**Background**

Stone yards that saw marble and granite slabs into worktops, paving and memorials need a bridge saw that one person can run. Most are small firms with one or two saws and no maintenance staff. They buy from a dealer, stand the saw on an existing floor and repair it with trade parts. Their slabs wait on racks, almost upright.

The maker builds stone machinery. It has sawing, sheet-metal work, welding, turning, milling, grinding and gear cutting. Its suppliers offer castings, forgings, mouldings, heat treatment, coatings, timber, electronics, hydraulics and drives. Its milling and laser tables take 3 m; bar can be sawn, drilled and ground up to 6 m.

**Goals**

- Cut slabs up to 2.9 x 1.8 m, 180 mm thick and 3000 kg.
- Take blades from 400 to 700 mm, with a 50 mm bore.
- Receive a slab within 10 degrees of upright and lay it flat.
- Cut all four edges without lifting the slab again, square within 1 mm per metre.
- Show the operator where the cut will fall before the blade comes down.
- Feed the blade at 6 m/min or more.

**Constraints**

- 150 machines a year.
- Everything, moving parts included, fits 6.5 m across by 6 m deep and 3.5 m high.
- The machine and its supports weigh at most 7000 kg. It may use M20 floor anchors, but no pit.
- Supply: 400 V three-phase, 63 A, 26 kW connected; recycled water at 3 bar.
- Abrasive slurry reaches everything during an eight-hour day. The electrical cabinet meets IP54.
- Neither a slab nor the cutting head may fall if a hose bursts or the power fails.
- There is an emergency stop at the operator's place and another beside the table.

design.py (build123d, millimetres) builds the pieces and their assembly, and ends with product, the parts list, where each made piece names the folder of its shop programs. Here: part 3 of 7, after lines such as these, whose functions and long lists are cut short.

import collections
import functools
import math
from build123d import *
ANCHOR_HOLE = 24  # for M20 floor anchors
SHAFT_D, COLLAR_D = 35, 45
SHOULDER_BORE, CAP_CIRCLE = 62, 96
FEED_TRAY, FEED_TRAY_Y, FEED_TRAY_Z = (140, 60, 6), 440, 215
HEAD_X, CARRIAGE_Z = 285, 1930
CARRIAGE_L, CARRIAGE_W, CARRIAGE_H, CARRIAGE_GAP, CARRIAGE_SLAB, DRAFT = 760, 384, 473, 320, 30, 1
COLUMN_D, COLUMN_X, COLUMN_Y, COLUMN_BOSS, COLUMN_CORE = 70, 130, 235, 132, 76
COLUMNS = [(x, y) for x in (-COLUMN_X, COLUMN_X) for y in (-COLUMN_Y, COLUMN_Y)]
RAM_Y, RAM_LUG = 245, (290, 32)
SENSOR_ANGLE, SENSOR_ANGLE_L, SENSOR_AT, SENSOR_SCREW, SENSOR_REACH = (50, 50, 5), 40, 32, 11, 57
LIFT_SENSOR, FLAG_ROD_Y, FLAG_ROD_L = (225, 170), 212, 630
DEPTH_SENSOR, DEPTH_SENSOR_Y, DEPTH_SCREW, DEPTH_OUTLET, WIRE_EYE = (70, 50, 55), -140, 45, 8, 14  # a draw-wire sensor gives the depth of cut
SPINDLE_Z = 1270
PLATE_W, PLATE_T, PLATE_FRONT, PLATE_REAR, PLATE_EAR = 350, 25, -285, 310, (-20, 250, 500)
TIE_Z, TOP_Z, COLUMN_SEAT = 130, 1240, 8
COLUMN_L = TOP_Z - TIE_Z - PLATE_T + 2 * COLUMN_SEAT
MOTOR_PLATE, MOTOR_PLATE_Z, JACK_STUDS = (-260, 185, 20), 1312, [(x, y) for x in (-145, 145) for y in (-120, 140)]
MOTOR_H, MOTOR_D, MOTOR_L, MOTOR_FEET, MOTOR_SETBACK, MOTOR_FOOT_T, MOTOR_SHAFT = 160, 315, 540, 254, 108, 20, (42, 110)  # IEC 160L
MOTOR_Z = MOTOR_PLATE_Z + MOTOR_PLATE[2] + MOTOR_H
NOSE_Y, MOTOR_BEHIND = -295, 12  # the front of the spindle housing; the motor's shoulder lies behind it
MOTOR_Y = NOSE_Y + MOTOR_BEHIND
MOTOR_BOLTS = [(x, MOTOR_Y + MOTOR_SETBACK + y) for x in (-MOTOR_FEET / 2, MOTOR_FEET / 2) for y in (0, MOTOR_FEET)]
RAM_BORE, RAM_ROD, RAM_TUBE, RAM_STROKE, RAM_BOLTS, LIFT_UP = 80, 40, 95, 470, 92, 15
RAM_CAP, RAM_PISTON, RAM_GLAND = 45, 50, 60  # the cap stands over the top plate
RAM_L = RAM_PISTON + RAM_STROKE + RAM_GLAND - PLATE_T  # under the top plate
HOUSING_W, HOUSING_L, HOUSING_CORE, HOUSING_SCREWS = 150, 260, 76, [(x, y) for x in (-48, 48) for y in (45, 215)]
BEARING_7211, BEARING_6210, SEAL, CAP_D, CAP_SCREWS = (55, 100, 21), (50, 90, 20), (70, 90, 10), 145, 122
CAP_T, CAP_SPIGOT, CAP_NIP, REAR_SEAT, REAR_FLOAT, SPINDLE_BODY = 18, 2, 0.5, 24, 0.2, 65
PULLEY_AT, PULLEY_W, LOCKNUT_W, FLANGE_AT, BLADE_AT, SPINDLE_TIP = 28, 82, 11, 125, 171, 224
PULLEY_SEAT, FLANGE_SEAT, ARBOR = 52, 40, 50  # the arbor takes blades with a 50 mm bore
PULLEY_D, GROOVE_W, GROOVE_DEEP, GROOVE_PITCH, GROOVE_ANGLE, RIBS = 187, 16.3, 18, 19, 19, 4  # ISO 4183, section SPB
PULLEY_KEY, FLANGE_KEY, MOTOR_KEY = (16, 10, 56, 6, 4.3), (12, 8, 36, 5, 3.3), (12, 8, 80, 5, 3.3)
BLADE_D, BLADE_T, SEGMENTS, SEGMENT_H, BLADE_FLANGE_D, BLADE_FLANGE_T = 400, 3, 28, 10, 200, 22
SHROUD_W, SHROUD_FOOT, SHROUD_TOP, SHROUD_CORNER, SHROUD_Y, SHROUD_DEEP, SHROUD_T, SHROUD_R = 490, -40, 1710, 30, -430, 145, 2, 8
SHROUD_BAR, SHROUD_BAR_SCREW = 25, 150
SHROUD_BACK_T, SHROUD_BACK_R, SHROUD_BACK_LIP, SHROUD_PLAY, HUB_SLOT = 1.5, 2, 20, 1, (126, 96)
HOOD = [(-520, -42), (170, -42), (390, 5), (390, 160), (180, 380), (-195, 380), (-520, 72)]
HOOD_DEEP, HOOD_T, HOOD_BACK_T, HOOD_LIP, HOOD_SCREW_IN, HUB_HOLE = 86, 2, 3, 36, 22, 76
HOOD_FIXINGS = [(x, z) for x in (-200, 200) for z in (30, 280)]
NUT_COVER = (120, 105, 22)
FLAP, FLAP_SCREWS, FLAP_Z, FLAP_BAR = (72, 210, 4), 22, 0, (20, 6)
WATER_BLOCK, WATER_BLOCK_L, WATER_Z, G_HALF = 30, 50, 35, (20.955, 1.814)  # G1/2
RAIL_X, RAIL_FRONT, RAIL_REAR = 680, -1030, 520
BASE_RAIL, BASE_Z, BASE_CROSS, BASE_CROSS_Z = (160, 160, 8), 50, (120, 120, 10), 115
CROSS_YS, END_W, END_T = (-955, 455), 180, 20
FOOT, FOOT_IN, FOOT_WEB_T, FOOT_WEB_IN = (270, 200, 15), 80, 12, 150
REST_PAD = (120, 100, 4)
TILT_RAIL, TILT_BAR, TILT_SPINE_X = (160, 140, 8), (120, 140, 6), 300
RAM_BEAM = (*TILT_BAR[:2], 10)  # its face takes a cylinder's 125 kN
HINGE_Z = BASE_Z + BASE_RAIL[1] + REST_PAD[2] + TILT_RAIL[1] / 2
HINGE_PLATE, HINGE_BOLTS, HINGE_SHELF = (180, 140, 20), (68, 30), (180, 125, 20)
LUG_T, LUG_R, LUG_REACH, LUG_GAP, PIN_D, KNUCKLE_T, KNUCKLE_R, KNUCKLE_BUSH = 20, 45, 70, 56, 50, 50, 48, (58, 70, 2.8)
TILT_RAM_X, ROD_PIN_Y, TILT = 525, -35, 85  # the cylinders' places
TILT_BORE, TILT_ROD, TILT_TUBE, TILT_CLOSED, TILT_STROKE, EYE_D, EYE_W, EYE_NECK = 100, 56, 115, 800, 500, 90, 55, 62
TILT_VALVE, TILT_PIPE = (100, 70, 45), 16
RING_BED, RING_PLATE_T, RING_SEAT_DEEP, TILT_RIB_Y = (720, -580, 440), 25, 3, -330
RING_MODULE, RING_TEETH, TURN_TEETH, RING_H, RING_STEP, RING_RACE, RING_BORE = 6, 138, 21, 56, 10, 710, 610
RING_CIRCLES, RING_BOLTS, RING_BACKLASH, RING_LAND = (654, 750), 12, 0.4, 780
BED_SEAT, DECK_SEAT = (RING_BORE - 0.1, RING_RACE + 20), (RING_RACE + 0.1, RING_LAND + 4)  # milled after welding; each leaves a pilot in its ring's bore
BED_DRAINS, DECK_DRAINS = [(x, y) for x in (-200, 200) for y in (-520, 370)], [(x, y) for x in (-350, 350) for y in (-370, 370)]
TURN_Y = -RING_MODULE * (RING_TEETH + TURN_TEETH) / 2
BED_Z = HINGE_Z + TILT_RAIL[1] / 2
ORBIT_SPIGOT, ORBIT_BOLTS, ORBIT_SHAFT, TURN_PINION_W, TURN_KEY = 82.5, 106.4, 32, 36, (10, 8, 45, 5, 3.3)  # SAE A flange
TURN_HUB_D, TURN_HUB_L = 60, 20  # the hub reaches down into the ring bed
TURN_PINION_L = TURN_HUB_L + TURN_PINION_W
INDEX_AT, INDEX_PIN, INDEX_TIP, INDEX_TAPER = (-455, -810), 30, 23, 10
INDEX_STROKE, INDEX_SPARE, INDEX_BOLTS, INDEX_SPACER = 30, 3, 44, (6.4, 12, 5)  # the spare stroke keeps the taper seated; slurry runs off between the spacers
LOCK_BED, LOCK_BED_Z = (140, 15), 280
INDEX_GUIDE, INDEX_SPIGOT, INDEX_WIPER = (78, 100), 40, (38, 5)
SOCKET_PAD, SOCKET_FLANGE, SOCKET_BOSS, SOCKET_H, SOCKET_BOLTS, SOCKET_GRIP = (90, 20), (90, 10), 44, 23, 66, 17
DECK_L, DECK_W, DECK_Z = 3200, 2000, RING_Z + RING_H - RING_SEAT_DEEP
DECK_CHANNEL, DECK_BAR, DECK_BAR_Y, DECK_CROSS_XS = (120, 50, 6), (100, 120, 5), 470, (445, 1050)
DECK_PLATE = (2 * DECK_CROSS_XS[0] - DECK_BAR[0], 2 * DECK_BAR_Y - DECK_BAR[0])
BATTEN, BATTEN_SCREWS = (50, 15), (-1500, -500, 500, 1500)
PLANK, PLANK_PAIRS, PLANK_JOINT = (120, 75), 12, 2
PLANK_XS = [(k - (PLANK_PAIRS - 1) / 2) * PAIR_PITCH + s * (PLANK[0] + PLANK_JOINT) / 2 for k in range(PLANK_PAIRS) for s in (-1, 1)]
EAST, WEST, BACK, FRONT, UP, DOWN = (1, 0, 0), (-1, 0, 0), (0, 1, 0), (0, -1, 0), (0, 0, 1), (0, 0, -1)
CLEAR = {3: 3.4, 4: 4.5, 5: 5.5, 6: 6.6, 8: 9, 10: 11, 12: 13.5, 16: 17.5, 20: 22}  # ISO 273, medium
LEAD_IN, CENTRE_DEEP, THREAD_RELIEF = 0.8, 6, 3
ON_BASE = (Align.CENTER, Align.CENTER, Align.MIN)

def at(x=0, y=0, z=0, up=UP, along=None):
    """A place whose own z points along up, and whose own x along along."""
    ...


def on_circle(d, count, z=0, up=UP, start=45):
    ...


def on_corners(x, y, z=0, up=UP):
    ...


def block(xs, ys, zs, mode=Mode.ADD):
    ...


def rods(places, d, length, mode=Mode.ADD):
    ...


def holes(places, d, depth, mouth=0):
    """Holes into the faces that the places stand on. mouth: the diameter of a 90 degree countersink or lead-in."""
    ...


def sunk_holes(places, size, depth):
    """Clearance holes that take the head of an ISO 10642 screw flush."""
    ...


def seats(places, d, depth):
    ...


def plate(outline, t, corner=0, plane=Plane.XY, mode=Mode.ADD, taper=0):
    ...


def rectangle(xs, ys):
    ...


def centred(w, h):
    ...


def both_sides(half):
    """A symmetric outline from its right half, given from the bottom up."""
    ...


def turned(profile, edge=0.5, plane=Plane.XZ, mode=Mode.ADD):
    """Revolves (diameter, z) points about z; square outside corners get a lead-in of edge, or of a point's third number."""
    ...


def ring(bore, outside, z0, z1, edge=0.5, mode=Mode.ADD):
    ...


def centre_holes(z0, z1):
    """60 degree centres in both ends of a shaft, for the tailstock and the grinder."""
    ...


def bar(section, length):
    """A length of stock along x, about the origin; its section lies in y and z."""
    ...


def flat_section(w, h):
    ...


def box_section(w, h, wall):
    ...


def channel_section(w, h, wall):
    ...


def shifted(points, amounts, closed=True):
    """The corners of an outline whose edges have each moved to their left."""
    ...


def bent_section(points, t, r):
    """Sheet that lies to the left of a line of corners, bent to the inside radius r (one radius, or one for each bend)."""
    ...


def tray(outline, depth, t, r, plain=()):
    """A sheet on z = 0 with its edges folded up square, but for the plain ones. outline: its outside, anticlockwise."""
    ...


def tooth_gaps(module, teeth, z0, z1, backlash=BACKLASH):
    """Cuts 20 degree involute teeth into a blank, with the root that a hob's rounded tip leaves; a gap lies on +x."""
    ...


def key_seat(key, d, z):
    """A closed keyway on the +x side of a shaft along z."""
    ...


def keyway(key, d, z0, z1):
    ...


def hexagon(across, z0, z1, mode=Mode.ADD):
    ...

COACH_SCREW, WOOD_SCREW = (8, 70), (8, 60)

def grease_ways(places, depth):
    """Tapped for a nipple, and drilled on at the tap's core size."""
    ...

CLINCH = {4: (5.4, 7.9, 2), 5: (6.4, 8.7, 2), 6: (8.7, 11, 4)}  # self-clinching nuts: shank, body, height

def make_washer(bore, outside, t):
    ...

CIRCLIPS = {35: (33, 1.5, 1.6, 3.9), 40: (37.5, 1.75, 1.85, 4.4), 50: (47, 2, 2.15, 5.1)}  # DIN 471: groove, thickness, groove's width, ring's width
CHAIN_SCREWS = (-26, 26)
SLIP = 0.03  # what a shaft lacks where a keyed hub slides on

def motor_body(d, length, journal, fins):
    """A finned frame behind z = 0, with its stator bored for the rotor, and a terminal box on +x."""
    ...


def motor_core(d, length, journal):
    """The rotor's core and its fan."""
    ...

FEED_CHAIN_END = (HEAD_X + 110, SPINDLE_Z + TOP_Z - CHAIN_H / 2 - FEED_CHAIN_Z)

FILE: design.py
# ================================================================ head

SHROUD_BAR_TAPS = [at(x, PLATE_FRONT, PLATE_T / 2, FRONT) for x in (-SHROUD_BAR_SCREW, SHROUD_BAR_SCREW)]
RAM_SCREWS = [Pos(0, RAM_Y, 0) * place for place in on_corners(RAM_BOLTS / 2, RAM_BOLTS / 2)]
COLUMN_FIT, COLUMN_LEAD = COLUMN_D + 0.05, (0.5, 3)  # the lead-in opens the wipers' lips and finds the seats


def make_column():
    with BuildPart() as column:
        tip, long = COLUMN_D - 2 * COLUMN_LEAD[0], COLUMN_LEAD[1]
        turned([(0, 0), (tip, 0), (COLUMN_D, long), (COLUMN_D, COLUMN_L - long), (tip, COLUMN_L), (0, COLUMN_L)], 0)
        holes([at(z=COLUMN_L), at(up=DOWN)], 20, 38)
    return column.part


def make_tie_plate():
    with BuildPart() as tie:
        plate(rectangle((-PLATE_W / 2, PLATE_W / 2), (PLATE_FRONT, -PLATE_FRONT)), PLATE_T, 12)
        seats([at(x, y, PLATE_T) for x, y in COLUMNS], COLUMN_FIT, COLUMN_SEAT)
        holes([at(x, y, PLATE_T) for x, y in COLUMNS], CLEAR[20], PLATE_T)
        holes([at(x, NOSE_Y + y, PLATE_T) for x, y in HOUSING_SCREWS], CLEAR[16], PLATE_T)
        holes(SHROUD_BAR_TAPS, 10, 20)
    return tie.part


def make_top_plate():
    """Its ear takes the drag chain and the switch rod."""
    half, (left, right, rear) = PLATE_W / 2, PLATE_EAR
    neck = FLAG_ROD_Y - 40
    with BuildPart() as top:
        plate([(-half, PLATE_FRONT), (half, PLATE_FRONT), (half, neck), (right, neck), (right, PLATE_REAR), (half, rear), (left, rear), (left, PLATE_REAR), (-half, PLATE_REAR)], PLATE_T, 12)
        seats([at(x, y, 0, DOWN) for x, y in COLUMNS], COLUMN_FIT, COLUMN_SEAT)
        holes([at(x, y, 0, DOWN) for x, y in COLUMNS], CLEAR[20], PLATE_T)
        holes([at(x, y, 0, DOWN) for x, y in JACK_STUDS], 20, PLATE_T)
        holes([Pos(0, 0, PLATE_T) * place for place in RAM_SCREWS], CLEAR[12], PLATE_T)
        holes([at(0, RAM_Y, PLATE_T)], RAM_TUBE + 1, PLATE_T)
        holes([at(0, DEPTH_SENSOR_Y, 0, DOWN)], 6, 14)
        holes([at(LIFT_SENSOR[0], FLAG_ROD_Y, 0, DOWN)], 16, PLATE_T)
        holes([at(FEED_CHAIN_END[0] - HEAD_X, FEED_TRAY_Y + y, 0, DOWN) for y in CHAIN_SCREWS], 6, PLATE_T)
        holes(SHROUD_BAR_TAPS, 10, 20)
    return top.part


def make_motor_plate():
    t = MOTOR_PLATE[2]
    with BuildPart() as bed:
        plate(rectangle((-PLATE_W / 2, PLATE_W / 2), MOTOR_PLATE[:2]), t, 12)
        holes([at(x, y, t) for x, y in JACK_STUDS], CLEAR[20], t)
        holes([at(x, y, t) for x, y in MOTOR_BOLTS], CLEAR[12], t)
    return bed.part


RAM_FLANGE_T, JACK_STUD_L = 22, 135
RAM_REACH = SPINDLE_Z + TOP_Z - CARRIAGE_Z + CARRIAGE_H - RAM_LUG[1]
RAM_PORTS = [at(RAM_TUBE / 2, 0, PLATE_T + RAM_CAP / 2, EAST), at(RAM_TUBE / 2 + 10, 0, RAM_GLAND - 15 - RAM_L, EAST)]


def make_lift_barrel():
    with BuildPart() as barrel:
        plate(centred(RAM_BOLTS + 28, RAM_BOLTS + 28), RAM_FLANGE_T, 10, Plane.XY.offset(-RAM_FLANGE_T))
        ring(0, RAM_TUBE, -RAM_L, PLATE_T + RAM_CAP, 1.5)
        rods([RAM_PORTS[1] * Pos(0, 0, -20)], 26, 20)
        ring(0, RAM_BORE, RAM_GLAND - RAM_L, PLATE_T, 0, Mode.SUBTRACT)
        ring(0, RAM_ROD + 0.1, -RAM_L, -30, 0, Mode.SUBTRACT)
        holes(on_corners(RAM_BOLTS / 2, RAM_BOLTS / 2), 12, RAM_FLANGE_T)
    return barrel.part


def make_lift_rod():
    """It stands on z = 0."""
    top = RAM_REACH + PLATE_T - RAM_STROKE + LIFT_UP
    with BuildPart() as rod:
        turned([(0, 0), (RAM_ROD, 0), (RAM_ROD, top - RAM_PISTON), (RAM_BORE - 0.1, top - RAM_PISTON), (RAM_BORE - 0.1, top), (0, top)], 1)
        holes([at(up=DOWN)], 20, 36)
    return rod.part


MOTOR_FOOT_HOLES = [at(x, MOTOR_FOOT_T - MOTOR_H, MOTOR_Y - y, BACK) for x, y in MOTOR_BOLTS]


def make_motor_frame():
    with BuildPart() as frame:
        for x, y in MOTOR_BOLTS:
            zs = (MOTOR_Y - y - 28, MOTOR_Y - y + 28)
            block((x - math.copysign(60, x), x + math.copysign(30, x)), (-MOTOR_H, MOTOR_FOOT_T - MOTOR_H), zs)
            block((x - math.copysign(60, x), x - math.copysign(28, x)), (-MOTOR_H, -95), zs)
        with Locations(at(0, MOTOR_D / 2 + 16, -90, EAST)):  # lifting eye
            Torus(21, 6)
        rods([at(0, 0.42 * MOTOR_D, -90, BACK)], 30, 24)
        motor_body(MOTOR_D, MOTOR_L, 45, 44)
        holes(MOTOR_FOOT_HOLES, 14.5, MOTOR_FOOT_T)
    return frame.part


def make_motor_rotor():
    d, long = MOTOR_SHAFT
    with BuildPart() as rotor:
        motor_core(MOTOR_D, MOTOR_L, 45)
        turned([(0, 0), (d, 0), (d, long, 1), (0, long)], 0)
        key_seat(MOTOR_KEY, d, long / 2)
        holes([at(z=long)], 16, 36)
    return rotor.part


GROOVE_ZS = [PULLEY_AT + PULLEY_W / 2 + (k - (RIBS - 1) / 2) * GROOVE_PITCH for k in range(RIBS)]
PULLEY_FRONT = PULLEY_AT + PULLEY_W


def vee(z, deep):
    """One SPB groove or rib as (diameter, z) corners."""
    foot = GROOVE_W / 2 - deep * math.tan(math.radians(GROOVE_ANGLE))
    return [(PULLEY_D, z - GROOVE_W / 2), (PULLEY_D - 2 * deep, z - foot), (PULLEY_D - 2 * deep, z + foot), (PULLEY_D, z + GROOVE_W / 2)]


PULLEY_RIM = [(PULLEY_D, PULLEY_AT), *(p for z in GROOVE_ZS for p in vee(z, GROOVE_DEEP)), (PULLEY_D, PULLEY_FRONT)]


def make_spindle_pulley():
    with BuildPart() as pulley:
        turned([(PULLEY_SEAT, PULLEY_AT), *PULLEY_RIM, (PULLEY_SEAT, PULLEY_FRONT)], LEAD_IN)
        keyway(PULLEY_KEY, PULLEY_SEAT, PULLEY_AT, PULLEY_FRONT)
    return pulley.part

MOTOR_HUB, PULLEY_WASHER, LOCK_WASHER = (80, MOTOR_SHAFT[1] + 1), (CLEAR[16], 60, 8), (17, 25.4, 3.4)


def make_motor_pulley():
    """Its washer and bolt lie in a recess, well clear of the shroud."""
    (hub, end), bore, rim, recess = MOTOR_HUB, MOTOR_SHAFT[0] + 0.02, [(d, z + MOTOR_BEHIND) for d, z in PULLEY_RIM], PULLEY_WASHER[1] + 6
    with BuildPart() as pulley:
        turned([(bore, 0), (hub, 0), (hub, rim[0][1]), *rim, (recess, rim[-1][1]), (recess, end), (bore, end)], LEAD_IN)
        keyway(MOTOR_KEY, MOTOR_SHAFT[0], 0, end)
    return pulley.part


def make_pulley_washer():
    return make_washer(*PULLEY_WASHER)


def make_belt():
    """Four SPB ribs under one band, round the spindle at the origin and the motor at +y."""
    ribs = [p for z in GROOVE_ZS for p in vee(z, 13)]
    outline = [*ribs, (PULLEY_D + 6, ribs[-1][1]), (PULLEY_D + 6, ribs[0][1])]
    with BuildPart() as belt:
        with BuildLine() as run:
            Line((PULLEY_D / 2, 0), (PULLEY_D / 2, MOTOR_Z))
            CenterArc((0, MOTOR_Z), PULLEY_D / 2, 0, 180)
            Line((-PULLEY_D / 2, MOTOR_Z), (-PULLEY_D / 2, 0))
            CenterArc((0, 0), PULLEY_D / 2, 180, 180)
        with BuildSketch(Plane.XZ):
            Polygon(*((d / 2, z) for d, z in outline), align=None)
        sweep(path=run.wire())
    return belt.part


FRONT_SEAT, FRONT_RELIEF = 2 * BEARING_7211[2] + CAP_SPIGOT, BEARING_7211[1] - 12
REAR_BEARING_Z = REAR_SEAT - REAR_FLOAT - HOUSING_L - BEARING_6210[2]


HOUSING_WINDOW = (88, 56)  # a cored hole through the foot keeps the walls even: its height over the axis, and its diameter


def housing_casting(stock=0):
    """The spindle's axis is z, with the front on z = 0 and the tie plate at +y."""
    with BuildPart() as casting:
        with BuildSketch(Plane.XY.offset(stock)):
            Circle(HOUSING_W / 2)
            Rectangle(HOUSING_W, TIE_Z + stock, align=(Align.CENTER, Align.MIN))
        extrude(amount=-HOUSING_L - 2 * stock)
    return casting.part


def make_spindle_housing():
    front, rear = at(), at(z=-HOUSING_L, up=DOWN)
    with BuildPart() as housing:
        add(housing_casting())
        holes([front], HOUSING_CORE, HOUSING_L)
        holes([at(0, HOUSING_WINDOW[0])], HOUSING_WINDOW[1], HOUSING_L)
        holes([front], FRONT_RELIEF, FRONT_SEAT + 4)
        seats([front], BEARING_7211[1], FRONT_SEAT)
        seats([rear], BEARING_6210[1], REAR_SEAT)
        holes(on_circle(CAP_SCREWS, 4) + on_circle(CAP_SCREWS, 4, -HOUSING_L, DOWN), 8, 18)
        holes([at(x, TIE_Z, -y, BACK) for x, y in HOUSING_SCREWS], 16, 30)
    return housing.part


def make_front_cap():
    """Its flange stays clear of the housing, so that its spigot clamps the bearings' outer rings."""
    spigot = BEARING_7211[1] - 0.05
    with BuildPart() as cap:
        turned([(SEAL[1], -CAP_SPIGOT, 0.3), (spigot, -CAP_SPIGOT, 0.3), (spigot, CAP_NIP), (CAP_D, CAP_NIP), (CAP_D, CAP_T), (SEAL[0] + 1, CAP_T), (SEAL[0] + 1, CAP_T - 5), (SEAL[1], CAP_T - 5)], LEAD_IN)
        holes(on_circle(CAP_SCREWS, 4, CAP_T), CLEAR[8], CAP_T)
    return cap.part


REAR_CAP_FLOOR = 6


def make_rear_cap():
    spigot, deep = BEARING_6210[1] - 0.05, REAR_SEAT - BEARING_6210[2] - 2 * REAR_FLOAT
    with BuildPart() as cap:
        turned([(0, REAR_CAP_FLOOR), (HOUSING_CORE, REAR_CAP_FLOOR), (HOUSING_CORE, -deep), (spigot, -deep), (spigot, 0), (CAP_D, 0), (CAP_D, CAP_T), (0, CAP_T)], LEAD_IN)
        holes(on_circle(CAP_SCREWS, 4, CAP_T), CLEAR[8], CAP_T)
    return cap.part


def make_shaft_seal():
    bore, outside, wide = SEAL
    with BuildPart() as seal:
        turned([(outside, wide), (bore + 3, wide), (bore, 3), (bore, 2), (bore + 4, 2), (bore + 6, wide - 2), (outside - 3, wide - 2), (outside - 3, 0), (outside, 0)], 0)
    return seal.part


def make_seal_sleeve():
    with BuildPart() as sleeve:
        ring(BEARING_7211[0] + 0.03, SEAL[0], -CAP_SPIGOT, PULLEY_AT, 1)
    return sleeve.part


LOCK_THREAD, NOSE_THREAD, LOCKNUT_D = (50, 1.5), (30, 2), 70
NUT_AT = BLADE_AT + BLADE_T + BLADE_FLANGE_T
SPINDLE_KEYS = [(PULLEY_KEY, PULLEY_SEAT, PULLEY_AT + PULLEY_W / 2), (FLANGE_KEY, FLANGE_SEAT, FLANGE_AT + 24)]


def make_spindle():
    """The nose thread is left-handed, so that the cut tightens the blade nut."""
    groove, _, wide, _ = CIRCLIPS[BEARING_6210[0]]
    tail, rear, front, pulley, blade = REAR_BEARING_Z - 7, BEARING_6210[0], BEARING_7211[0], PULLEY_SEAT - SLIP, FLANGE_SEAT - SLIP
    with BuildPart() as spindle:
        turned([(0, tail), (rear, tail), (rear, REAR_BEARING_Z + BEARING_6210[2]), (SPINDLE_BODY, REAR_BEARING_Z + BEARING_6210[2]), (SPINDLE_BODY, -FRONT_SEAT), (front, -FRONT_SEAT),
                (front, PULLEY_AT - 1), (pulley, PULLEY_AT - 1), (pulley, PULLEY_FRONT - 3, 0.4), (LOCK_THREAD[0], PULLEY_FRONT - 3), (LOCK_THREAD[0], FLANGE_AT), (blade, FLANGE_AT),
                (blade, NUT_AT - 5), (NOSE_THREAD[0], NUT_AT - 5), (NOSE_THREAD[0], SPINDLE_TIP, 1.5), (0, SPINDLE_TIP)], LEAD_IN)
        centre_holes(tail, SPINDLE_TIP)
        ring(groove, rear + 2, REAR_BEARING_Z - wide, REAR_BEARING_Z, 0, Mode.SUBTRACT)
        for key in SPINDLE_KEYS:
            key_seat(*key)
    return spindle.part


def make_locknut():
    with BuildPart() as nut:
        ring(LOCK_THREAD[0], LOCKNUT_D, 0, LOCKNUT_W)
        with PolarLocations(LOCKNUT_D / 2, 4):
            Box(5, 6, LOCKNUT_W, align=ON_BASE, mode=Mode.SUBTRACT)
    return nut.part


BLADE_NUT = (46, 24)  # DIN 934


def make_blade_nut():
    with BuildPart() as nut:
        hexagon(BLADE_NUT[0], 0, BLADE_NUT[1])
        rods([at()], NOSE_THREAD[0], BLADE_NUT[1], Mode.SUBTRACT)
    return nut.part


ARBOR_L, FLANGE_HUB, FLANGE_RIM_T, SPANNER_HOLE = 9, 70, 10, (5, 8)


def make_inner_flange():
    """A hook spanner in its rim holds the spindle while the blade nut is turned."""
    with BuildPart() as disc:
        turned([(FLANGE_SEAT, FLANGE_AT), (FLANGE_HUB, FLANGE_AT), (FLANGE_HUB, BLADE_AT - BLADE_FLANGE_T), (BLADE_FLANGE_D, BLADE_AT - FLANGE_RIM_T), (BLADE_FLANGE_D, BLADE_AT),
                (ARBOR - SLIP, BLADE_AT), (ARBOR - SLIP, BLADE_AT + ARBOR_L), (FLANGE_SEAT, BLADE_AT + ARBOR_L)])
        keyway(FLANGE_KEY, FLANGE_SEAT, FLANGE_AT, BLADE_AT + ARBOR_L)
        holes([at(0, s * BLADE_FLANGE_D / 2, BLADE_AT - FLANGE_RIM_T / 2, (0, s, 0)) for s in (-1, 1)], *SPANNER_HOLE)
    return disc.part


def make_outer_flange():
    """Its middle is relieved, so that it grips the blade at its rim."""
    with BuildPart() as disc:
        turned([(FLANGE_SEAT + 0.05, ARBOR_L), (ARBOR + 1, ARBOR_L), (ARBOR + 1, 1.5, 0), (BLADE_FLANGE_D - 40, 1.5), (BLADE_FLANGE_D - 40, 0, 0), (BLADE_FLANGE_D, 0), (BLADE_FLANGE_D, FLANGE_RIM_T),
                (FLANGE_HUB, BLADE_FLANGE_T), (NOSE_THREAD[0] + 1, BLADE_FLANGE_T), (NOSE_THREAD[0] + 1, BLADE_FLANGE_T - 4), (FLANGE_SEAT + 0.05, BLADE_FLANGE_T - 4)])
    return disc.part


def make_blade():
    with BuildPart() as blade:
        ring(ARBOR, BLADE_D - 2 * SEGMENT_H, 0, BLADE_T, 0)
        ring(BLADE_D - 2 * SEGMENT_H, BLADE_D, -0.4, BLADE_T + 0.4, 0)  # the diamond segments cut a kerf wider than the core
        with BuildSketch(Plane.XY.offset(-1)):
            with PolarLocations(BLADE_D / 2, SEGMENTS):
                SlotOverall(48, 5)
        extrude(amount=BLADE_T + 2, mode=Mode.SUBTRACT)
    return blade.part


SHROUD_BAR_L = SHROUD_W - 2 * SHROUD_T
SHROUD_BAR_Y = PLATE_FRONT - SHROUD_BAR / 2
SHROUD_SCREWS = [at(s * SHROUD_W / 2, z + PLATE_T / 2, SHROUD_BAR_Y - SHROUD_Y, (s, 0, 0)) for s in (-1, 1) for z in (TIE_Z, TOP_Z)]


def make_shroud_bar():
    with BuildPart() as stay:
        bar(flat_section(SHROUD_BAR, SHROUD_BAR), SHROUD_BAR_L)
        holes([at(x, -SHROUD_BAR / 2, 0, FRONT) for x in (-SHROUD_BAR_SCREW, SHROUD_BAR_SCREW)], CLEAR[10], SHROUD_BAR)
        holes([at(s * SHROUD_BAR_L / 2, 0, 0, (s, 0, 0)) for s in (-1, 1)], 8, 18)
    return stay.part


GUARD_DEEP, GUARD_Z, GUARD_CORNERS, GUARD_DRAIN = 128, -108, (65, 125), 8
GUARD_LINE = [(GUARD_CORNERS[0], GUARD_Z), (GUARD_CORNERS[1], SHROUD_FOOT - 8), (SHROUD_BAR_L / 2, SHROUD_FOOT - 8)]
SHROUD_OUTLINE = both_sides([*((x + 1, z - SHROUD_T) for x, z in GUARD_LINE[:2]), (SHROUD_W / 2, SHROUD_FOOT - 10), (SHROUD_W / 2, SHROUD_TOP - SHROUD_CORNER), (SHROUD_W / 2 - SHROUD_CORNER, SHROUD_TOP)])
SHROUD_OPEN = (0, 1, 7, 8, 9)  # the edges along the foot, which the pulley guard closes


def make_shroud():
    """The belt guard: its face lies on z = 0, with the spindle at the origin, and reaches down behind the blade to the pulley guard."""
    with BuildPart() as shroud:
        tray(SHROUD_OUTLINE, SHROUD_DEEP, SHROUD_T, SHROUD_R, plain=SHROUD_OPEN)
        holes([at(up=DOWN)], HUB_HOLE, SHROUD_T)
        holes([at(x, z, 0, DOWN) for x, z in HOOD_FIXINGS], CLEAR[8], SHROUD_T)
        holes(SHROUD_SCREWS, CLEAR[8], SHROUD_T)
    return shroud.part


def make_shroud_back():
    """It lies on the shroud bars and shuts the belt in from behind; the slot lets the motor rise to tighten the belt."""
    corners, bend = (3, 5), SHROUD_BACK_R + SHROUD_BACK_T  # the slanted edges have no lip, and stand back so that the lips' ends clear the shroud
    outline = shifted(SHROUD_OUTLINE, [SHROUD_T * (1 + (k in SHROUD_OPEN)) + SHROUD_PLAY + bend * (k in corners) for k in range(len(SHROUD_OUTLINE))])
    with BuildPart() as back:
        tray(outline, SHROUD_BACK_LIP, SHROUD_BACK_T, SHROUD_BACK_R, plain=SHROUD_OPEN + corners)
        holes([at(up=DOWN)], CAP_D + 2 * SHROUD_PLAY, SHROUD_BACK_T)
        holes([at(s * SHROUD_BAR_SCREW, z + PLATE_T / 2, 0, DOWN) for s in (-1, 1) for z in (TIE_Z, TOP_Z)], CLEAR[10], SHROUD_BACK_T)
        with BuildSketch():
            with Locations((0, MOTOR_Z)):
                SlotOverall(*HUB_SLOT, rotation=90)
        extrude(amount=SHROUD_BACK_T, mode=Mode.SUBTRACT)
    return back.part


def make_pulley_guard():
    """It closes the foot between the shroud's face, at -x, and its back, against fingers and slurry."""
    front, side, clip = -GUARD_DEEP / 2, SHROUD_BAR_L / 2, SHROUD_R
    with BuildPart() as guard:
        bar(bent_section([*((-y, z) for y, z in reversed(GUARD_LINE)), *GUARD_LINE], SHROUD_T, 4), GUARD_DEEP)
        for s in (-1, 1):  # clear of the shroud's bends
            plate([(front, s * side), (front, s * (side - clip)), (front + clip, s * side)], -GUARD_Z, plane=Plane.XY.offset(GUARD_Z), mode=Mode.SUBTRACT)
        holes([at(z=GUARD_Z, up=DOWN)], GUARD_DRAIN, SHROUD_T)
    return guard.part


HOOD_PLAY = 0.2
HOOD_FLIPPED = [(-x, y) for x, y in reversed(HOOD)]  # as seen from behind


def hood_screws(outline, edges, z):
    """Two screws on each of the hood's sloping sides."""
    places = []
    for k in edges:
        a, b = Vector(*outline[k], z), Vector(*outline[k + 1], z)
        places += [at(*(a + (b - a) * share), (b - a).cross(Vector(UP))) for share in (0.25, 0.75)]
    return places


HOOD_SCREWS = hood_screws(HOOD_FLIPPED, (0, 2), HOOD_DEEP + 1 - HOOD_SCREW_IN)
HOOD_LIP_NUTS = [place * Pos(0, 0, -HOOD_T - HOOD_PLAY) for place in hood_screws(HOOD, (3, 5), HOOD_SCREW_IN)]
FLAP_MIDDLE = (HOOD_DEEP - HOOD_BACK_T) / 2 + 1
FLAP_HOLES = [at(-HOOD[0][0], FLAP_Z, FLAP_MIDDLE + s * FLAP_SCREWS, EAST) for s in (-1, 1)]


def make_hood_back():
    inset = HOOD_T + HOOD_PLAY
    with BuildPart() as back:
        tray(shifted(HOOD, [0, 0, inset + 7, inset, inset, inset, inset + 7]), HOOD_LIP, HOOD_BACK_T, HOOD_BACK_T, plain=(0, 1, 2, 6))
        holes([at(up=DOWN)], HUB_HOLE, HOOD_BACK_T)
        holes([at(x, z, 0, DOWN) for x, z in HOOD_FIXINGS], CLEAR[8], HOOD_BACK_T)
        holes(HOOD_LIP_NUTS, CLINCH[6][0], HOOD_BACK_T)
    return back.part


def make_hood():
    """It comes off for a change of blade, and has room for one of 700."""
    with BuildPart() as hood:
        tray(HOOD_FLIPPED, HOOD_DEEP, HOOD_T, 4, plain=(4, 5))
        holes(HOOD_SCREWS + FLAP_HOLES, CLEAR[6], HOOD_T)
        block((-NUT_COVER[0] / 2 + 10, NUT_COVER[0] / 2 - 10), (HOOD[0][1], NUT_COVER[1] - 10), (0, HOOD_T), Mode.SUBTRACT)
    return hood.part


def make_nut_cover():
    """A shallow pocket on the hood, in front of the blade nut."""
    wide, top, deep = NUT_COVER
    with BuildPart() as cover:
        tray(rectangle((-wide / 2, wide / 2), (HOOD[0][1], top)), deep, HOOD_T, 4, plain=(0,))
    return cover.part


def make_splash_flap():
    wide, long, t = FLAP
    with BuildPart() as flap:
        plate(rectangle((-wide / 2, wide / 2), (20 - long, 20)), t, 3)
        holes([at(s * FLAP_SCREWS, 0, t) for s in (-1, 1)], CLEAR[6], t)
    return flap.part


def make_flap_bar():
    with BuildPart() as clamp:
        bar(flat_section(*FLAP_BAR), FLAP[0] - 4)
        holes([at(s * FLAP_SCREWS, 0, FLAP_BAR[1] / 2) for s in (-1, 1)], 6, FLAP_BAR[1])
    return clamp.part


def make_water_block():
    with BuildPart() as union:
        bar(flat_section(WATER_BLOCK, WATER_BLOCK), WATER_BLOCK_L)
        holes([at(WATER_BLOCK_L / 2, up=EAST)], G_HALF[0], WATER_BLOCK_L)
    return union.part


def make_water_valve():
    """G1/2 male below, a hose tail above, and a wing handle."""
    with BuildPart() as valve:
        turned([(13, -12), (G_HALF[0], -12), (G_HALF[0], 0), (26, 0), (26, 55), (16, 55), (16, 80), (13, 80)])
        rods([at(10, 0, 32, EAST)], 12, 16)
        plate(rectangle((-9, 9), (4, 60)), 6, 4, Plane.YZ.offset(24))
    return valve.part


NOZZLE_PATH = [(0, 0), (0, -16), (-40, -52), (-92, -112), (-190, -132)]
NOZZLE_END, NOZZLE_L = at(*NOZZLE_PATH[-1], 0, Vector(NOZZLE_PATH[-1]) - Vector(NOZZLE_PATH[-2])), 30
NOZZLE_BORE, NOZZLE_MOUTH = 13, 9


def make_water_nozzle():
    """A jointed hose, bent to the blade's rim; it leaves the water block along -y."""
    with BuildPart() as nozzle:
        with BuildLine() as run:
            FilletPolyline(*NOZZLE_PATH, radius=24)
        with BuildSketch(Plane.XZ):
            Circle(10)
            Circle(NOZZLE_BORE / 2, mode=Mode.SUBTRACT)
        sweep(path=run.wire())
        turned([(NOZZLE_BORE, 0), (G_HALF[0], 0), (G_HALF[0], 12), (NOZZLE_BORE, 12)], plane=Plane.XY)
        with Locations(NOZZLE_END):
            Cone(9.5, 6, NOZZLE_L, align=ON_BASE)
            Cone(NOZZLE_BORE / 2 - 0.5, NOZZLE_MOUTH / 2, NOZZLE_L, align=ON_BASE, mode=Mode.SUBTRACT)
    return nozzle.part


# ================================================================ table base and tilt frame

RAIL_L, RAIL_Y = RAIL_REAR - RAIL_FRONT, (RAIL_REAR + RAIL_FRONT) / 2
CROSS_L = 2 * RAIL_X - BASE_RAIL[0]
BASE_TOP = BASE_Z + BASE_RAIL[1]
BRACKET_Z = BASE_TOP - HINGE_PLATE[1] / 2
RAM_BEAM_Y = ROD_PIN_Y + LUG_REACH + TILT_BAR[0] / 2
DECK_SENSOR_Z = BASE_TOP - 1 - SENSOR_REACH + SENSOR_AT


def box_bar(section, length):
    with BuildPart() as member:
        bar(box_section(*section), length)
    return member.part


def make_base_rail():
    """The holes take the switch that senses the lowered deck."""
    with BuildPart() as rail:
        bar(box_section(*BASE_RAIL), RAIL_L)
        holes([at(RAM_BEAM_Y - RAIL_Y + s * SENSOR_SCREW, BASE_RAIL[0] / 2, DECK_SENSOR_Z - BASE_Z - BASE_RAIL[1] / 2, BACK) for s in (-1, 1)], 6, BASE_RAIL[2])
    return rail.part


def make_base_cross():
    return box_bar(BASE_CROSS, CROSS_L)


def make_base_end():
    with BuildPart() as end:
        plate(rectangle((-END_W / 2, END_W / 2), (FOOT[2] - BRACKET_Z, BASE_TOP - BRACKET_Z)), END_T, 3)
        holes(on_corners(*HINGE_BOLTS, END_T), 16, END_T)
    return end.part


def make_base_foot():
    long, wide, t = FOOT
    with BuildPart() as foot:
        plate(rectangle((-END_W / 2, long - END_W / 2), (-wide / 2, wide / 2)), t, 5)
        holes([at(long - END_W / 2 - 42, 0, t)], ANCHOR_HOLE, t)
    return foot.part


def make_foot_web():
    half, high = BASE_RAIL[0] / 2, BASE_Z - FOOT[2]
    with BuildPart() as web:
        plate([(-half, 0), (FOOT[0] - END_W / 2 - 5, 0), (FOOT[0] - END_W / 2 - 5, 10), (half + 10, high + 45), (half, high + 45), (half, high), (-half, high)], FOOT_WEB_T)
    return web.part


def make_rest_pad():
    with BuildPart() as pad:
        plate(centred(*REST_PAD[:2]), REST_PAD[2], 5)
    return pad.part


def make_hinge_plate():
    with BuildPart() as back:
        plate(centred(*HINGE_PLATE[:2]), HINGE_PLATE[2], 4)
        holes(on_corners(*HINGE_BOLTS, HINGE_PLATE[2]), CLEAR[16], HINGE_PLATE[2])
    return back.part


def make_hinge_shelf():
    with BuildPart() as shelf:
        plate(rectangle((-HINGE_SHELF[0] / 2, HINGE_SHELF[0] / 2), (-HINGE_SHELF[1], 0)), HINGE_SHELF[2], 4)
    return shelf.part


def make_hinge_gusset():
    reach, drop = HINGE_SHELF[1] - 10, HINGE_PLATE[1] - HINGE_SHELF[2] - 10
    with BuildPart() as gusset:
        plate([(0, 0), (0, -drop), (15, -drop), (reach, -15), (reach, 0)], LUG_T)
    return gusset.part


def eye_plate(r, reach, half, t):
    """A round nose about the origin, on a straight foot at x = -reach."""
    with BuildSketch() as outline:
        Circle(r)
        Polygon((-reach, -half), (0, -r), (0, r), (-reach, half), align=None)
    extrude(outline.sketch, amount=t / 2, both=True)


def make_hinge_knuckle():
    with BuildPart() as knuckle:
        eye_plate(KNUCKLE_R, HINGE_Z - BASE_TOP, KNUCKLE_R, KNUCKLE_T)
        seats([at(z=KNUCKLE_T / 2)], KNUCKLE_BUSH[0], KNUCKLE_T)
    return knuckle.part


def make_knuckle_bush():
    d, rim, t = KNUCKLE_BUSH
    with BuildPart() as bush:
        turned([(PIN_D, 1 - KNUCKLE_T / 2), (d + 0.05, 1 - KNUCKLE_T / 2), (d + 0.05, 0), (rim, 0), (rim, t), (PIN_D, t)])
    return bush.part


LUG_BORE = PIN_D + 0.2


def make_pin_lug():
    with BuildPart() as lug:
        eye_plate(LUG_R, LUG_REACH, LUG_R, LUG_T)
        seats([at(z=LUG_T / 2)], LUG_BORE, LUG_T)
    return lug.part


PIN_GRIP, PIN_SHANK, PIN_HEAD = LUG_GAP + 2 * LUG_T + 0.5, PIN_D - 0.08, (60, 6)
PIN_FLAT, PIN_STOP, PIN_STOP_L, GREASE_HOLE = 26, (12, 6), 40, 4
PIN_NIPPLE, PIN_OUTLET = at(z=PIN_HEAD[1]), at(0, PIN_SHANK / 2, -LUG_T - LUG_GAP / 2, BACK)
PIN_WAY = PIN_HEAD[1] + LUG_T + LUG_GAP / 2 + GREASE_HOLE


def make_pivot_pin():
    """Grease goes in at its head and comes out between the bushes. The flat lies against a stop, so that the pin turns only in the bronze."""
    groove, _, wide, _ = CIRCLIPS[PIN_D]
    tip = -PIN_GRIP - wide - 5
    with BuildPart() as pin:
        turned([(0, tip), (PIN_SHANK, tip, 1), (PIN_SHANK, 0), (PIN_HEAD[0], 0), (*PIN_HEAD, 1), (0, PIN_HEAD[1])])
        ring(groove, PIN_D + 2, -PIN_GRIP - wide, -PIN_GRIP, 0, Mode.SUBTRACT)
        block((-PIN_D, -PIN_FLAT), (-PIN_D, PIN_D), (0, PIN_HEAD[1]), Mode.SUBTRACT)
        grease_ways([PIN_NIPPLE], PIN_WAY)
        holes([PIN_OUTLET], GREASE_HOLE, PIN_SHANK / 2)
    return pin.part


def make_pin_stop():
    with BuildPart() as stop:
        bar(flat_section(*PIN_STOP), PIN_STOP_L)
    return stop.part


def make_tilt_rail():
    return box_bar(TILT_RAIL, RAIL_L)


def make_tilt_cross():
    return box_bar(TILT_BAR, CROSS_L)


def make_tilt_spine():
    return box_bar(TILT_BAR, CROSS_YS[1] - CROSS_YS[0] - TILT_BAR[0])


def make_tilt_rib():
    """It backs the front of the slewing ring."""
    return box_bar(TILT_BAR, 2 * TILT_SPINE_X - TILT_BAR[0])


def make_ram_beam():
    return box_bar(RAM_BEAM, CROSS_L / 2 - TILT_SPINE_X - TILT_BAR[0] / 2)


def make_tilt_end():
    with BuildPart() as end:
        plate(centred(END_W, TILT_RAIL[1]), END_T, 3)
        holes(on_corners(*HINGE_BOLTS, END_T), 16, END_T)
    return end.part


ORBIT_FIT = ORBIT_SPIGOT + 0.05
ORBIT_SCREWS = [Pos(0, TURN_Y, 0) * place for place in on_circle(ORBIT_BOLTS, 2, 0, DOWN, 0)]
INDEX_SCREWS, STUB_HOLE = on_corners(INDEX_BOLTS / 2, INDEX_BOLTS / 2, 0, DOWN), 50


def make_ring_bed():
    wide, front, rear = RING_BED
    seat = RING_PLATE_T - RING_SEAT_DEEP
    with BuildPart() as bed:
        plate(rectangle((-wide / 2, wide / 2), (front, rear)), RING_PLATE_T, 20)
        ring(*BED_SEAT, seat, RING_PLATE_T, 0, Mode.SUBTRACT)
        holes(on_circle(RING_CIRCLES[0], RING_BOLTS, seat, start=15), 12, seat)
        holes(ORBIT_SCREWS, 12, RING_PLATE_T)
        holes(on_circle(CAP_CIRCLE, 4, 0, DOWN), 8, RING_PLATE_T)
        holes([at(up=DOWN)], STUB_HOLE, RING_PLATE_T)
        holes([at(x, y, 0, DOWN) for x, y in BED_DRAINS], CLEAR[12], RING_PLATE_T)
        seats([at(0, TURN_Y, 0, DOWN)], ORBIT_FIT, RING_PLATE_T)
    return bed.part


def make_lock_bed():
    """It fills the corner between rail, cross member and spine; its origin is under the index pin."""
    (deep, t), (x, y) = LOCK_BED, INDEX_AT
    front = CROSS_YS[0] + TILT_BAR[0] / 2 - y
    with BuildPart() as bed:
        plate(rectangle((-CROSS_L / 2 - x, -TILT_SPINE_X - TILT_BAR[0] / 2 - x), (front, front + deep)), t, 12)
        seats([at(z=t)], INDEX_SPIGOT, t)
        holes(INDEX_SCREWS, CLEAR[6], t)
    return bed.part


def cylinder_eye(x, way):
    with Locations(at(x, up=BACK)):
        Cylinder(EYE_D / 2, EYE_W)
    block((x, x + way * EYE_NECK), (-EYE_W / 2, EYE_W / 2), (-0.4 * EYE_D, 0.4 * EYE_D))
    with Locations(at(x, up=BACK)):
        Cylinder(PIN_D / 2 + 0.05, EYE_W, mode=Mode.SUBTRACT)


TILT_PORTS = [at(x, 0, -TILT_TUBE / 2 - 10, DOWN) for x in (110, 660)]
VALVE_END = 190
PISTON_AT, PISTON_L = EYE_NECK + 30, 70
ALONG_X = Plane((0, 0, 0), x_dir=UP, z_dir=BACK)  # a profile on this plane turns about x


def make_tilt_barrel():
    """Two counterbalance cartridges sit in a block on the cap's port, with a steel pipe to the rod's port: a burst hose lets no oil out."""
    gland, front = PISTON_AT + PISTON_L + TILT_STROKE, TILT_CLOSED - EYE_NECK - 12
    (long, wide, high), (cap, rod) = TILT_VALVE, (place.position for place in TILT_PORTS)
    with BuildPart() as barrel:
        turned([(0, EYE_NECK), (TILT_TUBE, EYE_NECK), (TILT_TUBE, front), (0, front)], 2, ALONG_X)
        rods([place * Pos(0, 0, -20) for place in TILT_PORTS], 29, 20 + 2 * TILT_PIPE - 4)
        block((VALVE_END - long, VALVE_END), (-wide / 2, wide / 2), (cap.Z - high, cap.Z))
        rods([at(VALVE_END - long, s * wide / 4, cap.Z - high / 2, WEST) for s in (-1, 1)], 24, 18)
        rods([at(VALVE_END, 0, cap.Z - TILT_PIPE + 2, EAST)], TILT_PIPE, rod.X - VALVE_END)
        turned([(0, PISTON_AT), (TILT_BORE, PISTON_AT), (TILT_BORE, gland), (TILT_ROD + 0.1, gland), (TILT_ROD + 0.1, front), (0, front)], 0, ALONG_X, Mode.SUBTRACT)
        cylinder_eye(0, 1)
    return barrel.part


def make_tilt_rod():
    with BuildPart() as rod:
        turned([(0, PISTON_AT), (TILT_BORE - 0.1, PISTON_AT), (TILT_BORE - 0.1, PISTON_AT + PISTON_L), (TILT_ROD, PISTON_AT + PISTON_L), (TILT_ROD, TILT_CLOSED - EYE_NECK), (0, TILT_CLOSED - EYE_NECK)], 0, ALONG_X)
        cylinder_eye(TILT_CLOSED, -1)
    return rod.part


# ================================================================ turn drive and index lock

RING_INNER_H = RING_H - RING_STEP
RING_TAPS = on_circle(RING_CIRCLES[1], RING_BOLTS, RING_H, start=15)


def ring_race(play):
    """The line of the balls, which keys the two rings together."""
    d, middle = RING_RACE + play, RING_H / 2
    return [(d, middle - 10), (d + 20, middle), (d, middle + 10)]


def make_slewing_inner():
    with BuildPart() as inner:
        turned([(RING_BORE, 0), (RING_RACE, 0), *ring_race(0), (RING_RACE, RING_INNER_H), (RING_BORE, RING_INNER_H)], 1)
        places = on_circle(RING_CIRCLES[0], RING_BOLTS, RING_INNER_H, start=15)
        holes(places, CLEAR[12], RING_INNER_H)
        holes(places, 20, 13)
    return inner.part


def make_slewing_outer():
    tip, bore = RING_MODULE * (RING_TEETH + 2), RING_RACE + 0.2
    with BuildPart() as outer:
        turned([(bore, RING_STEP), *ring_race(0.2), (bore, RING_H), (RING_LAND, RING_H), (RING_LAND, RING_H - 6), (tip, RING_H - 6), (tip, RING_STEP)], 0)
        tooth_gaps(RING_MODULE, RING_TEETH, RING_STEP, RING_H, RING_BACKLASH)
        holes(RING_TAPS, 12, 30)
    return outer.part


ORBIT_FLANGE_T, ORBIT_SHOULDER, END_WASHER = 14, RING_PLATE_T + 3 - TURN_HUB_L, (9, 45, 7)


def make_orbit_motor():
    """Its flange lies on z = 0, and its shaft points up."""
    with BuildPart() as motor:
        with BuildSketch(Plane.XY.offset(-ORBIT_FLANGE_T)):
            SlotOverall(ORBIT_BOLTS + 28, 60)
            Circle(48)
        extrude(amount=ORBIT_FLANGE_T)
        ring(0, ORBIT_SPIGOT, 0, 6)
        plate(rectangle((-40, 40), (-52, 44)), 80, 10, Plane.XY.offset(-ORBIT_FLANGE_T - 80))
        ring(0, 86, -175, -ORBIT_FLANGE_T - 80, 3)
        turned([(0, 6), (40.1, 6), (40.1, -100), (70, -100), (70, -140), (0, -140)], 0, mode=Mode.SUBTRACT)
        holes([Pos(0, -TURN_Y, -ORBIT_FLANGE_T) * place for place in ORBIT_SCREWS], CLEAR[12], ORBIT_FLANGE_T)
    return motor.part


ORBIT_TIP = ORBIT_SHOULDER + TURN_PINION_L - 0.5


def make_orbit_shaft():
    with BuildPart() as shaft:
        turned([(0, -139.9), (69, -139.9), (69, -100.1), (40, -100.1), (40, ORBIT_SHOULDER), (ORBIT_SHAFT - SLIP, ORBIT_SHOULDER), (ORBIT_SHAFT - SLIP, ORBIT_TIP), (0, ORBIT_TIP)])
        key_seat(TURN_KEY, ORBIT_SHAFT, ORBIT_SHOULDER + TURN_PINION_L / 2)
        holes([at(z=ORBIT_TIP)], 8, 22)
    return shaft.part


def make_turn_pinion():
    with BuildPart() as gear:
        tip = RING_MODULE * (TURN_TEETH + 2)
        turned([(ORBIT_SHAFT, 0), (TURN_HUB_D, 0), (TURN_HUB_D, TURN_HUB_L), (tip, TURN_HUB_L), (tip, TURN_PINION_L), (ORBIT_SHAFT, TURN_PINION_L)], LEAD_IN)
        tooth_gaps(RING_MODULE, TURN_TEETH, TURN_HUB_L, TURN_PINION_L, RING_BACKLASH)
        keyway(TURN_KEY, ORBIT_SHAFT, 0, TURN_PINION_L)
    return gear.part


def make_pinion_washer():
    bore, outside, t = END_WASHER
    with BuildPart() as washer:
        turned([(bore, 0, 0), (outside, 0), (outside, t), (2.24 * 8, t), (bore, t - (2.24 * 8 - bore) / 2, 0)], 0.3)
    return washer.part


INDEX_BORE, INDEX_ROD, INDEX_BODY, INDEX_PISTON, INDEX_ROD_TOP = 25, 16, 80, 20, 45
INDEX_VALVE = (32, -55, -5)  # how far the check valve stands out, its foot and its top
INDEX_OUT = INDEX_STROKE - INDEX_SPARE


def make_index_cylinder():
    """Its front face lies on z = 0."""
    floor = -2 * INDEX_PISTON - INDEX_STROKE
    with BuildPart() as body:
        plate(centred(INDEX_BOLTS + 16, INDEX_BOLTS + 16), INDEX_BODY, 6, Plane.XY.offset(-INDEX_BODY))
        block((0, INDEX_BOLTS / 2 + 8 + INDEX_VALVE[0]), (-INDEX_BOLTS / 2 - 8, INDEX_BOLTS / 2 + 8), INDEX_VALVE[1:])  # the check valve, which keeps the pin in if a hose bursts
        turned([(0, 0), (INDEX_ROD + 0.1, 0), (INDEX_ROD + 0.1, -INDEX_PISTON), (INDEX_BORE, -INDEX_PISTON), (INDEX_BORE, floor), (0, floor)], 0, mode=Mode.SUBTRACT)
        holes(on_corners(INDEX_BOLTS / 2, INDEX_BOLTS / 2), CLEAR[6], INDEX_BODY)
    return body.part


def make_index_rod():
    top = -INDEX_PISTON - INDEX_SPARE
    with BuildPart() as rod:
        turned([(0, top - INDEX_PISTON), (INDEX_BORE - 0.1, top - INDEX_PISTON), (INDEX_BORE - 0.1, top), (INDEX_ROD, top), (INDEX_ROD, INDEX_ROD_TOP), (0, INDEX_ROD_TOP)])
        holes([at(z=INDEX_ROD_TOP)], 10, 20)
    return rod.part


INDEX_SHANK, INDEX_STUD, TAPER = INDEX_PIN - 0.03, 16, 2 * math.tan(math.radians(INDEX_TAPER))

SOCKET_Z = DECK_Z - SOCKET_PAD[1] - SOCKET_H
INDEX_PIN_L = SOCKET_Z + SOCKET_GRIP - (LOCK_BED_Z - INDEX_SPACER[2] + INDEX_ROD_TOP)
INDEX_CONE = (INDEX_SHANK - INDEX_TIP) / TAPER
INDEX_NIPPLE = at(0, INDEX_GUIDE[0] / 2, INDEX_GUIDE[1] - 35, BACK)
SOCKET_SCREWS, SOCKET_WASHER = on_circle(SOCKET_BOLTS, 2, SOCKET_H - SOCKET_FLANGE[1], DOWN), (10.5, 20, 2)


def make_index_pin():
    """The cylinder keeps its taper seated in the bush; the taper is too steep to lock itself."""
    d = INDEX_SHANK
    with BuildPart() as pin:
        turned([(0, -INDEX_STUD), (10, -INDEX_STUD, 1), (10, -THREAD_RELIEF - 1.1), (7.8, -THREAD_RELIEF), (7.8, 0), (d, 0), (d, INDEX_PIN_L - INDEX_CONE), (INDEX_TIP, INDEX_PIN_L), (0, INDEX_PIN_L)])
    return pin.part


def make_index_guide():
    """Its spigot stands in the lock bed, and the cylinder's screws hold it; it leads the pin to just under the deck's bushes."""
    (outside, top), spigot, foot, lip = INDEX_GUIDE, INDEX_SPIGOT - 0.03, LOCK_BED[1], INDEX_GUIDE[1] - INDEX_WIPER[1]
    with BuildPart() as guide:
        turned([(INDEX_PIN, 0), (spigot, 0), (spigot, foot), (outside, foot), (outside, top), (INDEX_WIPER[0], top), (INDEX_WIPER[0], lip), (INDEX_PIN, lip)], LEAD_IN)
        holes([Pos(0, 0, foot) * place for place in INDEX_SCREWS], 6, 22)
        grease_ways([INDEX_NIPPLE], outside / 2)
    return guide.part


def make_index_bush():
    """A taper socket with its mouth down, on z = 0. Its wide holes let it be set, so that the deck lies square to the blade."""
    mouth, (rim, t) = INDEX_TIP + SOCKET_GRIP * TAPER, SOCKET_FLANGE
    with BuildPart() as bush:
        turned([(mouth, 0), (SOCKET_BOSS, 0), (SOCKET_BOSS, SOCKET_H - t), (rim, SOCKET_H - t), (rim, SOCKET_H), (mouth - SOCKET_H * TAPER, SOCKET_H)], LEAD_IN)
        holes(SOCKET_SCREWS, CLEAR[12], t)
    return bush.part


def make_socket_pad():
    wide, t = SOCKET_PAD
    with BuildPart() as pad:
        plate(centred(wide, wide), t, 5)
        holes(on_circle(SOCKET_BOLTS, 2, 0, DOWN), 10, t)
    return pad.part


STUB_L = DECK_Z + RING_PLATE_T - BED_Z + 46


def make_deck_stub():
    """Pressed into the deck plate from above, it turns the encoder under the ring bed."""
    with BuildPart() as stub:
        turned([(0, -STUB_L), (SHAFT_D - SLIP, -STUB_L, 1), (SHAFT_D - SLIP, -RING_PLATE_T - 2), (SHAFT_D + 0.06, -RING_PLATE_T), (SHAFT_D + 0.06, 0), (COLLAR_D, 0), (COLLAR_D, 5), (0, 5)])
    return stub.part


# ================================================================ deck

DECK_H = DECK_CHANNEL[0]
DECK_INSIDE = (DECK_L - 2 * DECK_CHANNEL[1], DECK_W - 2 * DECK_CHANNEL[1])
HOLD_DOWN_XS = [PLANK_XS[k] for k in (1, 5, -6, -2)]  # these planks are screwed to the frame, through the battens that carry the rest
PALLET_XS = [x for x in PLANK_XS if x not in HOLD_DOWN_XS]
SOCKET_HOLE = 25  # under each coach screw; it also drains the bar


def make_deck_edge():
    """Its flanges point outward, along +z."""
    with BuildPart() as edge:
        bar(channel_section(*DECK_CHANNEL), DECK_L)
        holes([at(x, DECK_H / 2, DECK_CHANNEL[1] / 2, BACK) for x in BATTEN_SCREWS], 6, DECK_CHANNEL[2])
    return edge.part


def make_deck_end():
    with BuildPart() as end:
        bar(channel_section(*DECK_CHANNEL), DECK_INSIDE[1])
    return end.part


def make_deck_bar():
    with BuildPart() as member:
        bar(box_section(*DECK_BAR), DECK_INSIDE[0])
        holes([at(x, 0, DECK_H / 2) for x in HOLD_DOWN_XS], CLEAR[8], DECK_BAR[2])
        holes([at(x, 0, -DECK_H / 2, DOWN) for x in HOLD_DOWN_XS], SOCKET_HOLE, DECK_BAR[2])
    return member.part


def make_deck_cross():
    return box_bar(DECK_BAR, DECK_PLATE[1])


def make_deck_outrigger():
    return box_bar(DECK_BAR, (DECK_INSIDE[1] - DECK_BAR[0]) / 2 - DECK_BAR_Y)


def make_deck_plate():
    """It roofs the slewing ring and the encoder; water leaves by its corners."""
    with BuildPart() as centre:
        plate(centred(*DECK_PLATE), RING_PLATE_T, 20)
        ring(*DECK_SEAT, 0, RING_SEAT_DEEP, 0, Mode.SUBTRACT)
        holes(on_circle(RING_CIRCLES[1], RING_BOLTS, RING_PLATE_T, start=15), CLEAR[12], RING_PLATE_T)
        holes([at(x, y, RING_PLATE_T) for x, y in DECK_DRAINS], CLEAR[16], RING_PLATE_T)
        holes([at(z=RING_PLATE_T)], SHAFT_D, RING_PLATE_T)
    return centre.part


def make_edge_batten():
    with BuildPart() as batten:
        bar(flat_section(*BATTEN), DECK_L)
        sunk_holes([at(x, 0, BATTEN[1] / 2) for x in BATTEN_SCREWS], 6, BATTEN[1])
    return batten.part


def make_inner_batten():
    with BuildPart() as batten:
        bar(flat_section(*BATTEN), DECK_L)
        holes([at(x, 0, -BATTEN[1] / 2, DOWN) for x in HOLD_DOWN_XS], CLEAR[8], BATTEN[1])
        holes([at(x, 0, -BATTEN[1] / 2, DOWN) for x in PALLET_XS], CLEAR[8], BATTEN[1], 2 * WOOD_SCREW[0])
    return batten.part


PILOT = (5, 54)


def make_plank():
    with BuildPart() as plank:
        bar(flat_section(*PLANK), DECK_W)
        holes([at(s * DECK_BAR_Y, 0, -PLANK[1] / 2, DOWN) for s in (-1, 1)], *PILOT)
    return plank.part
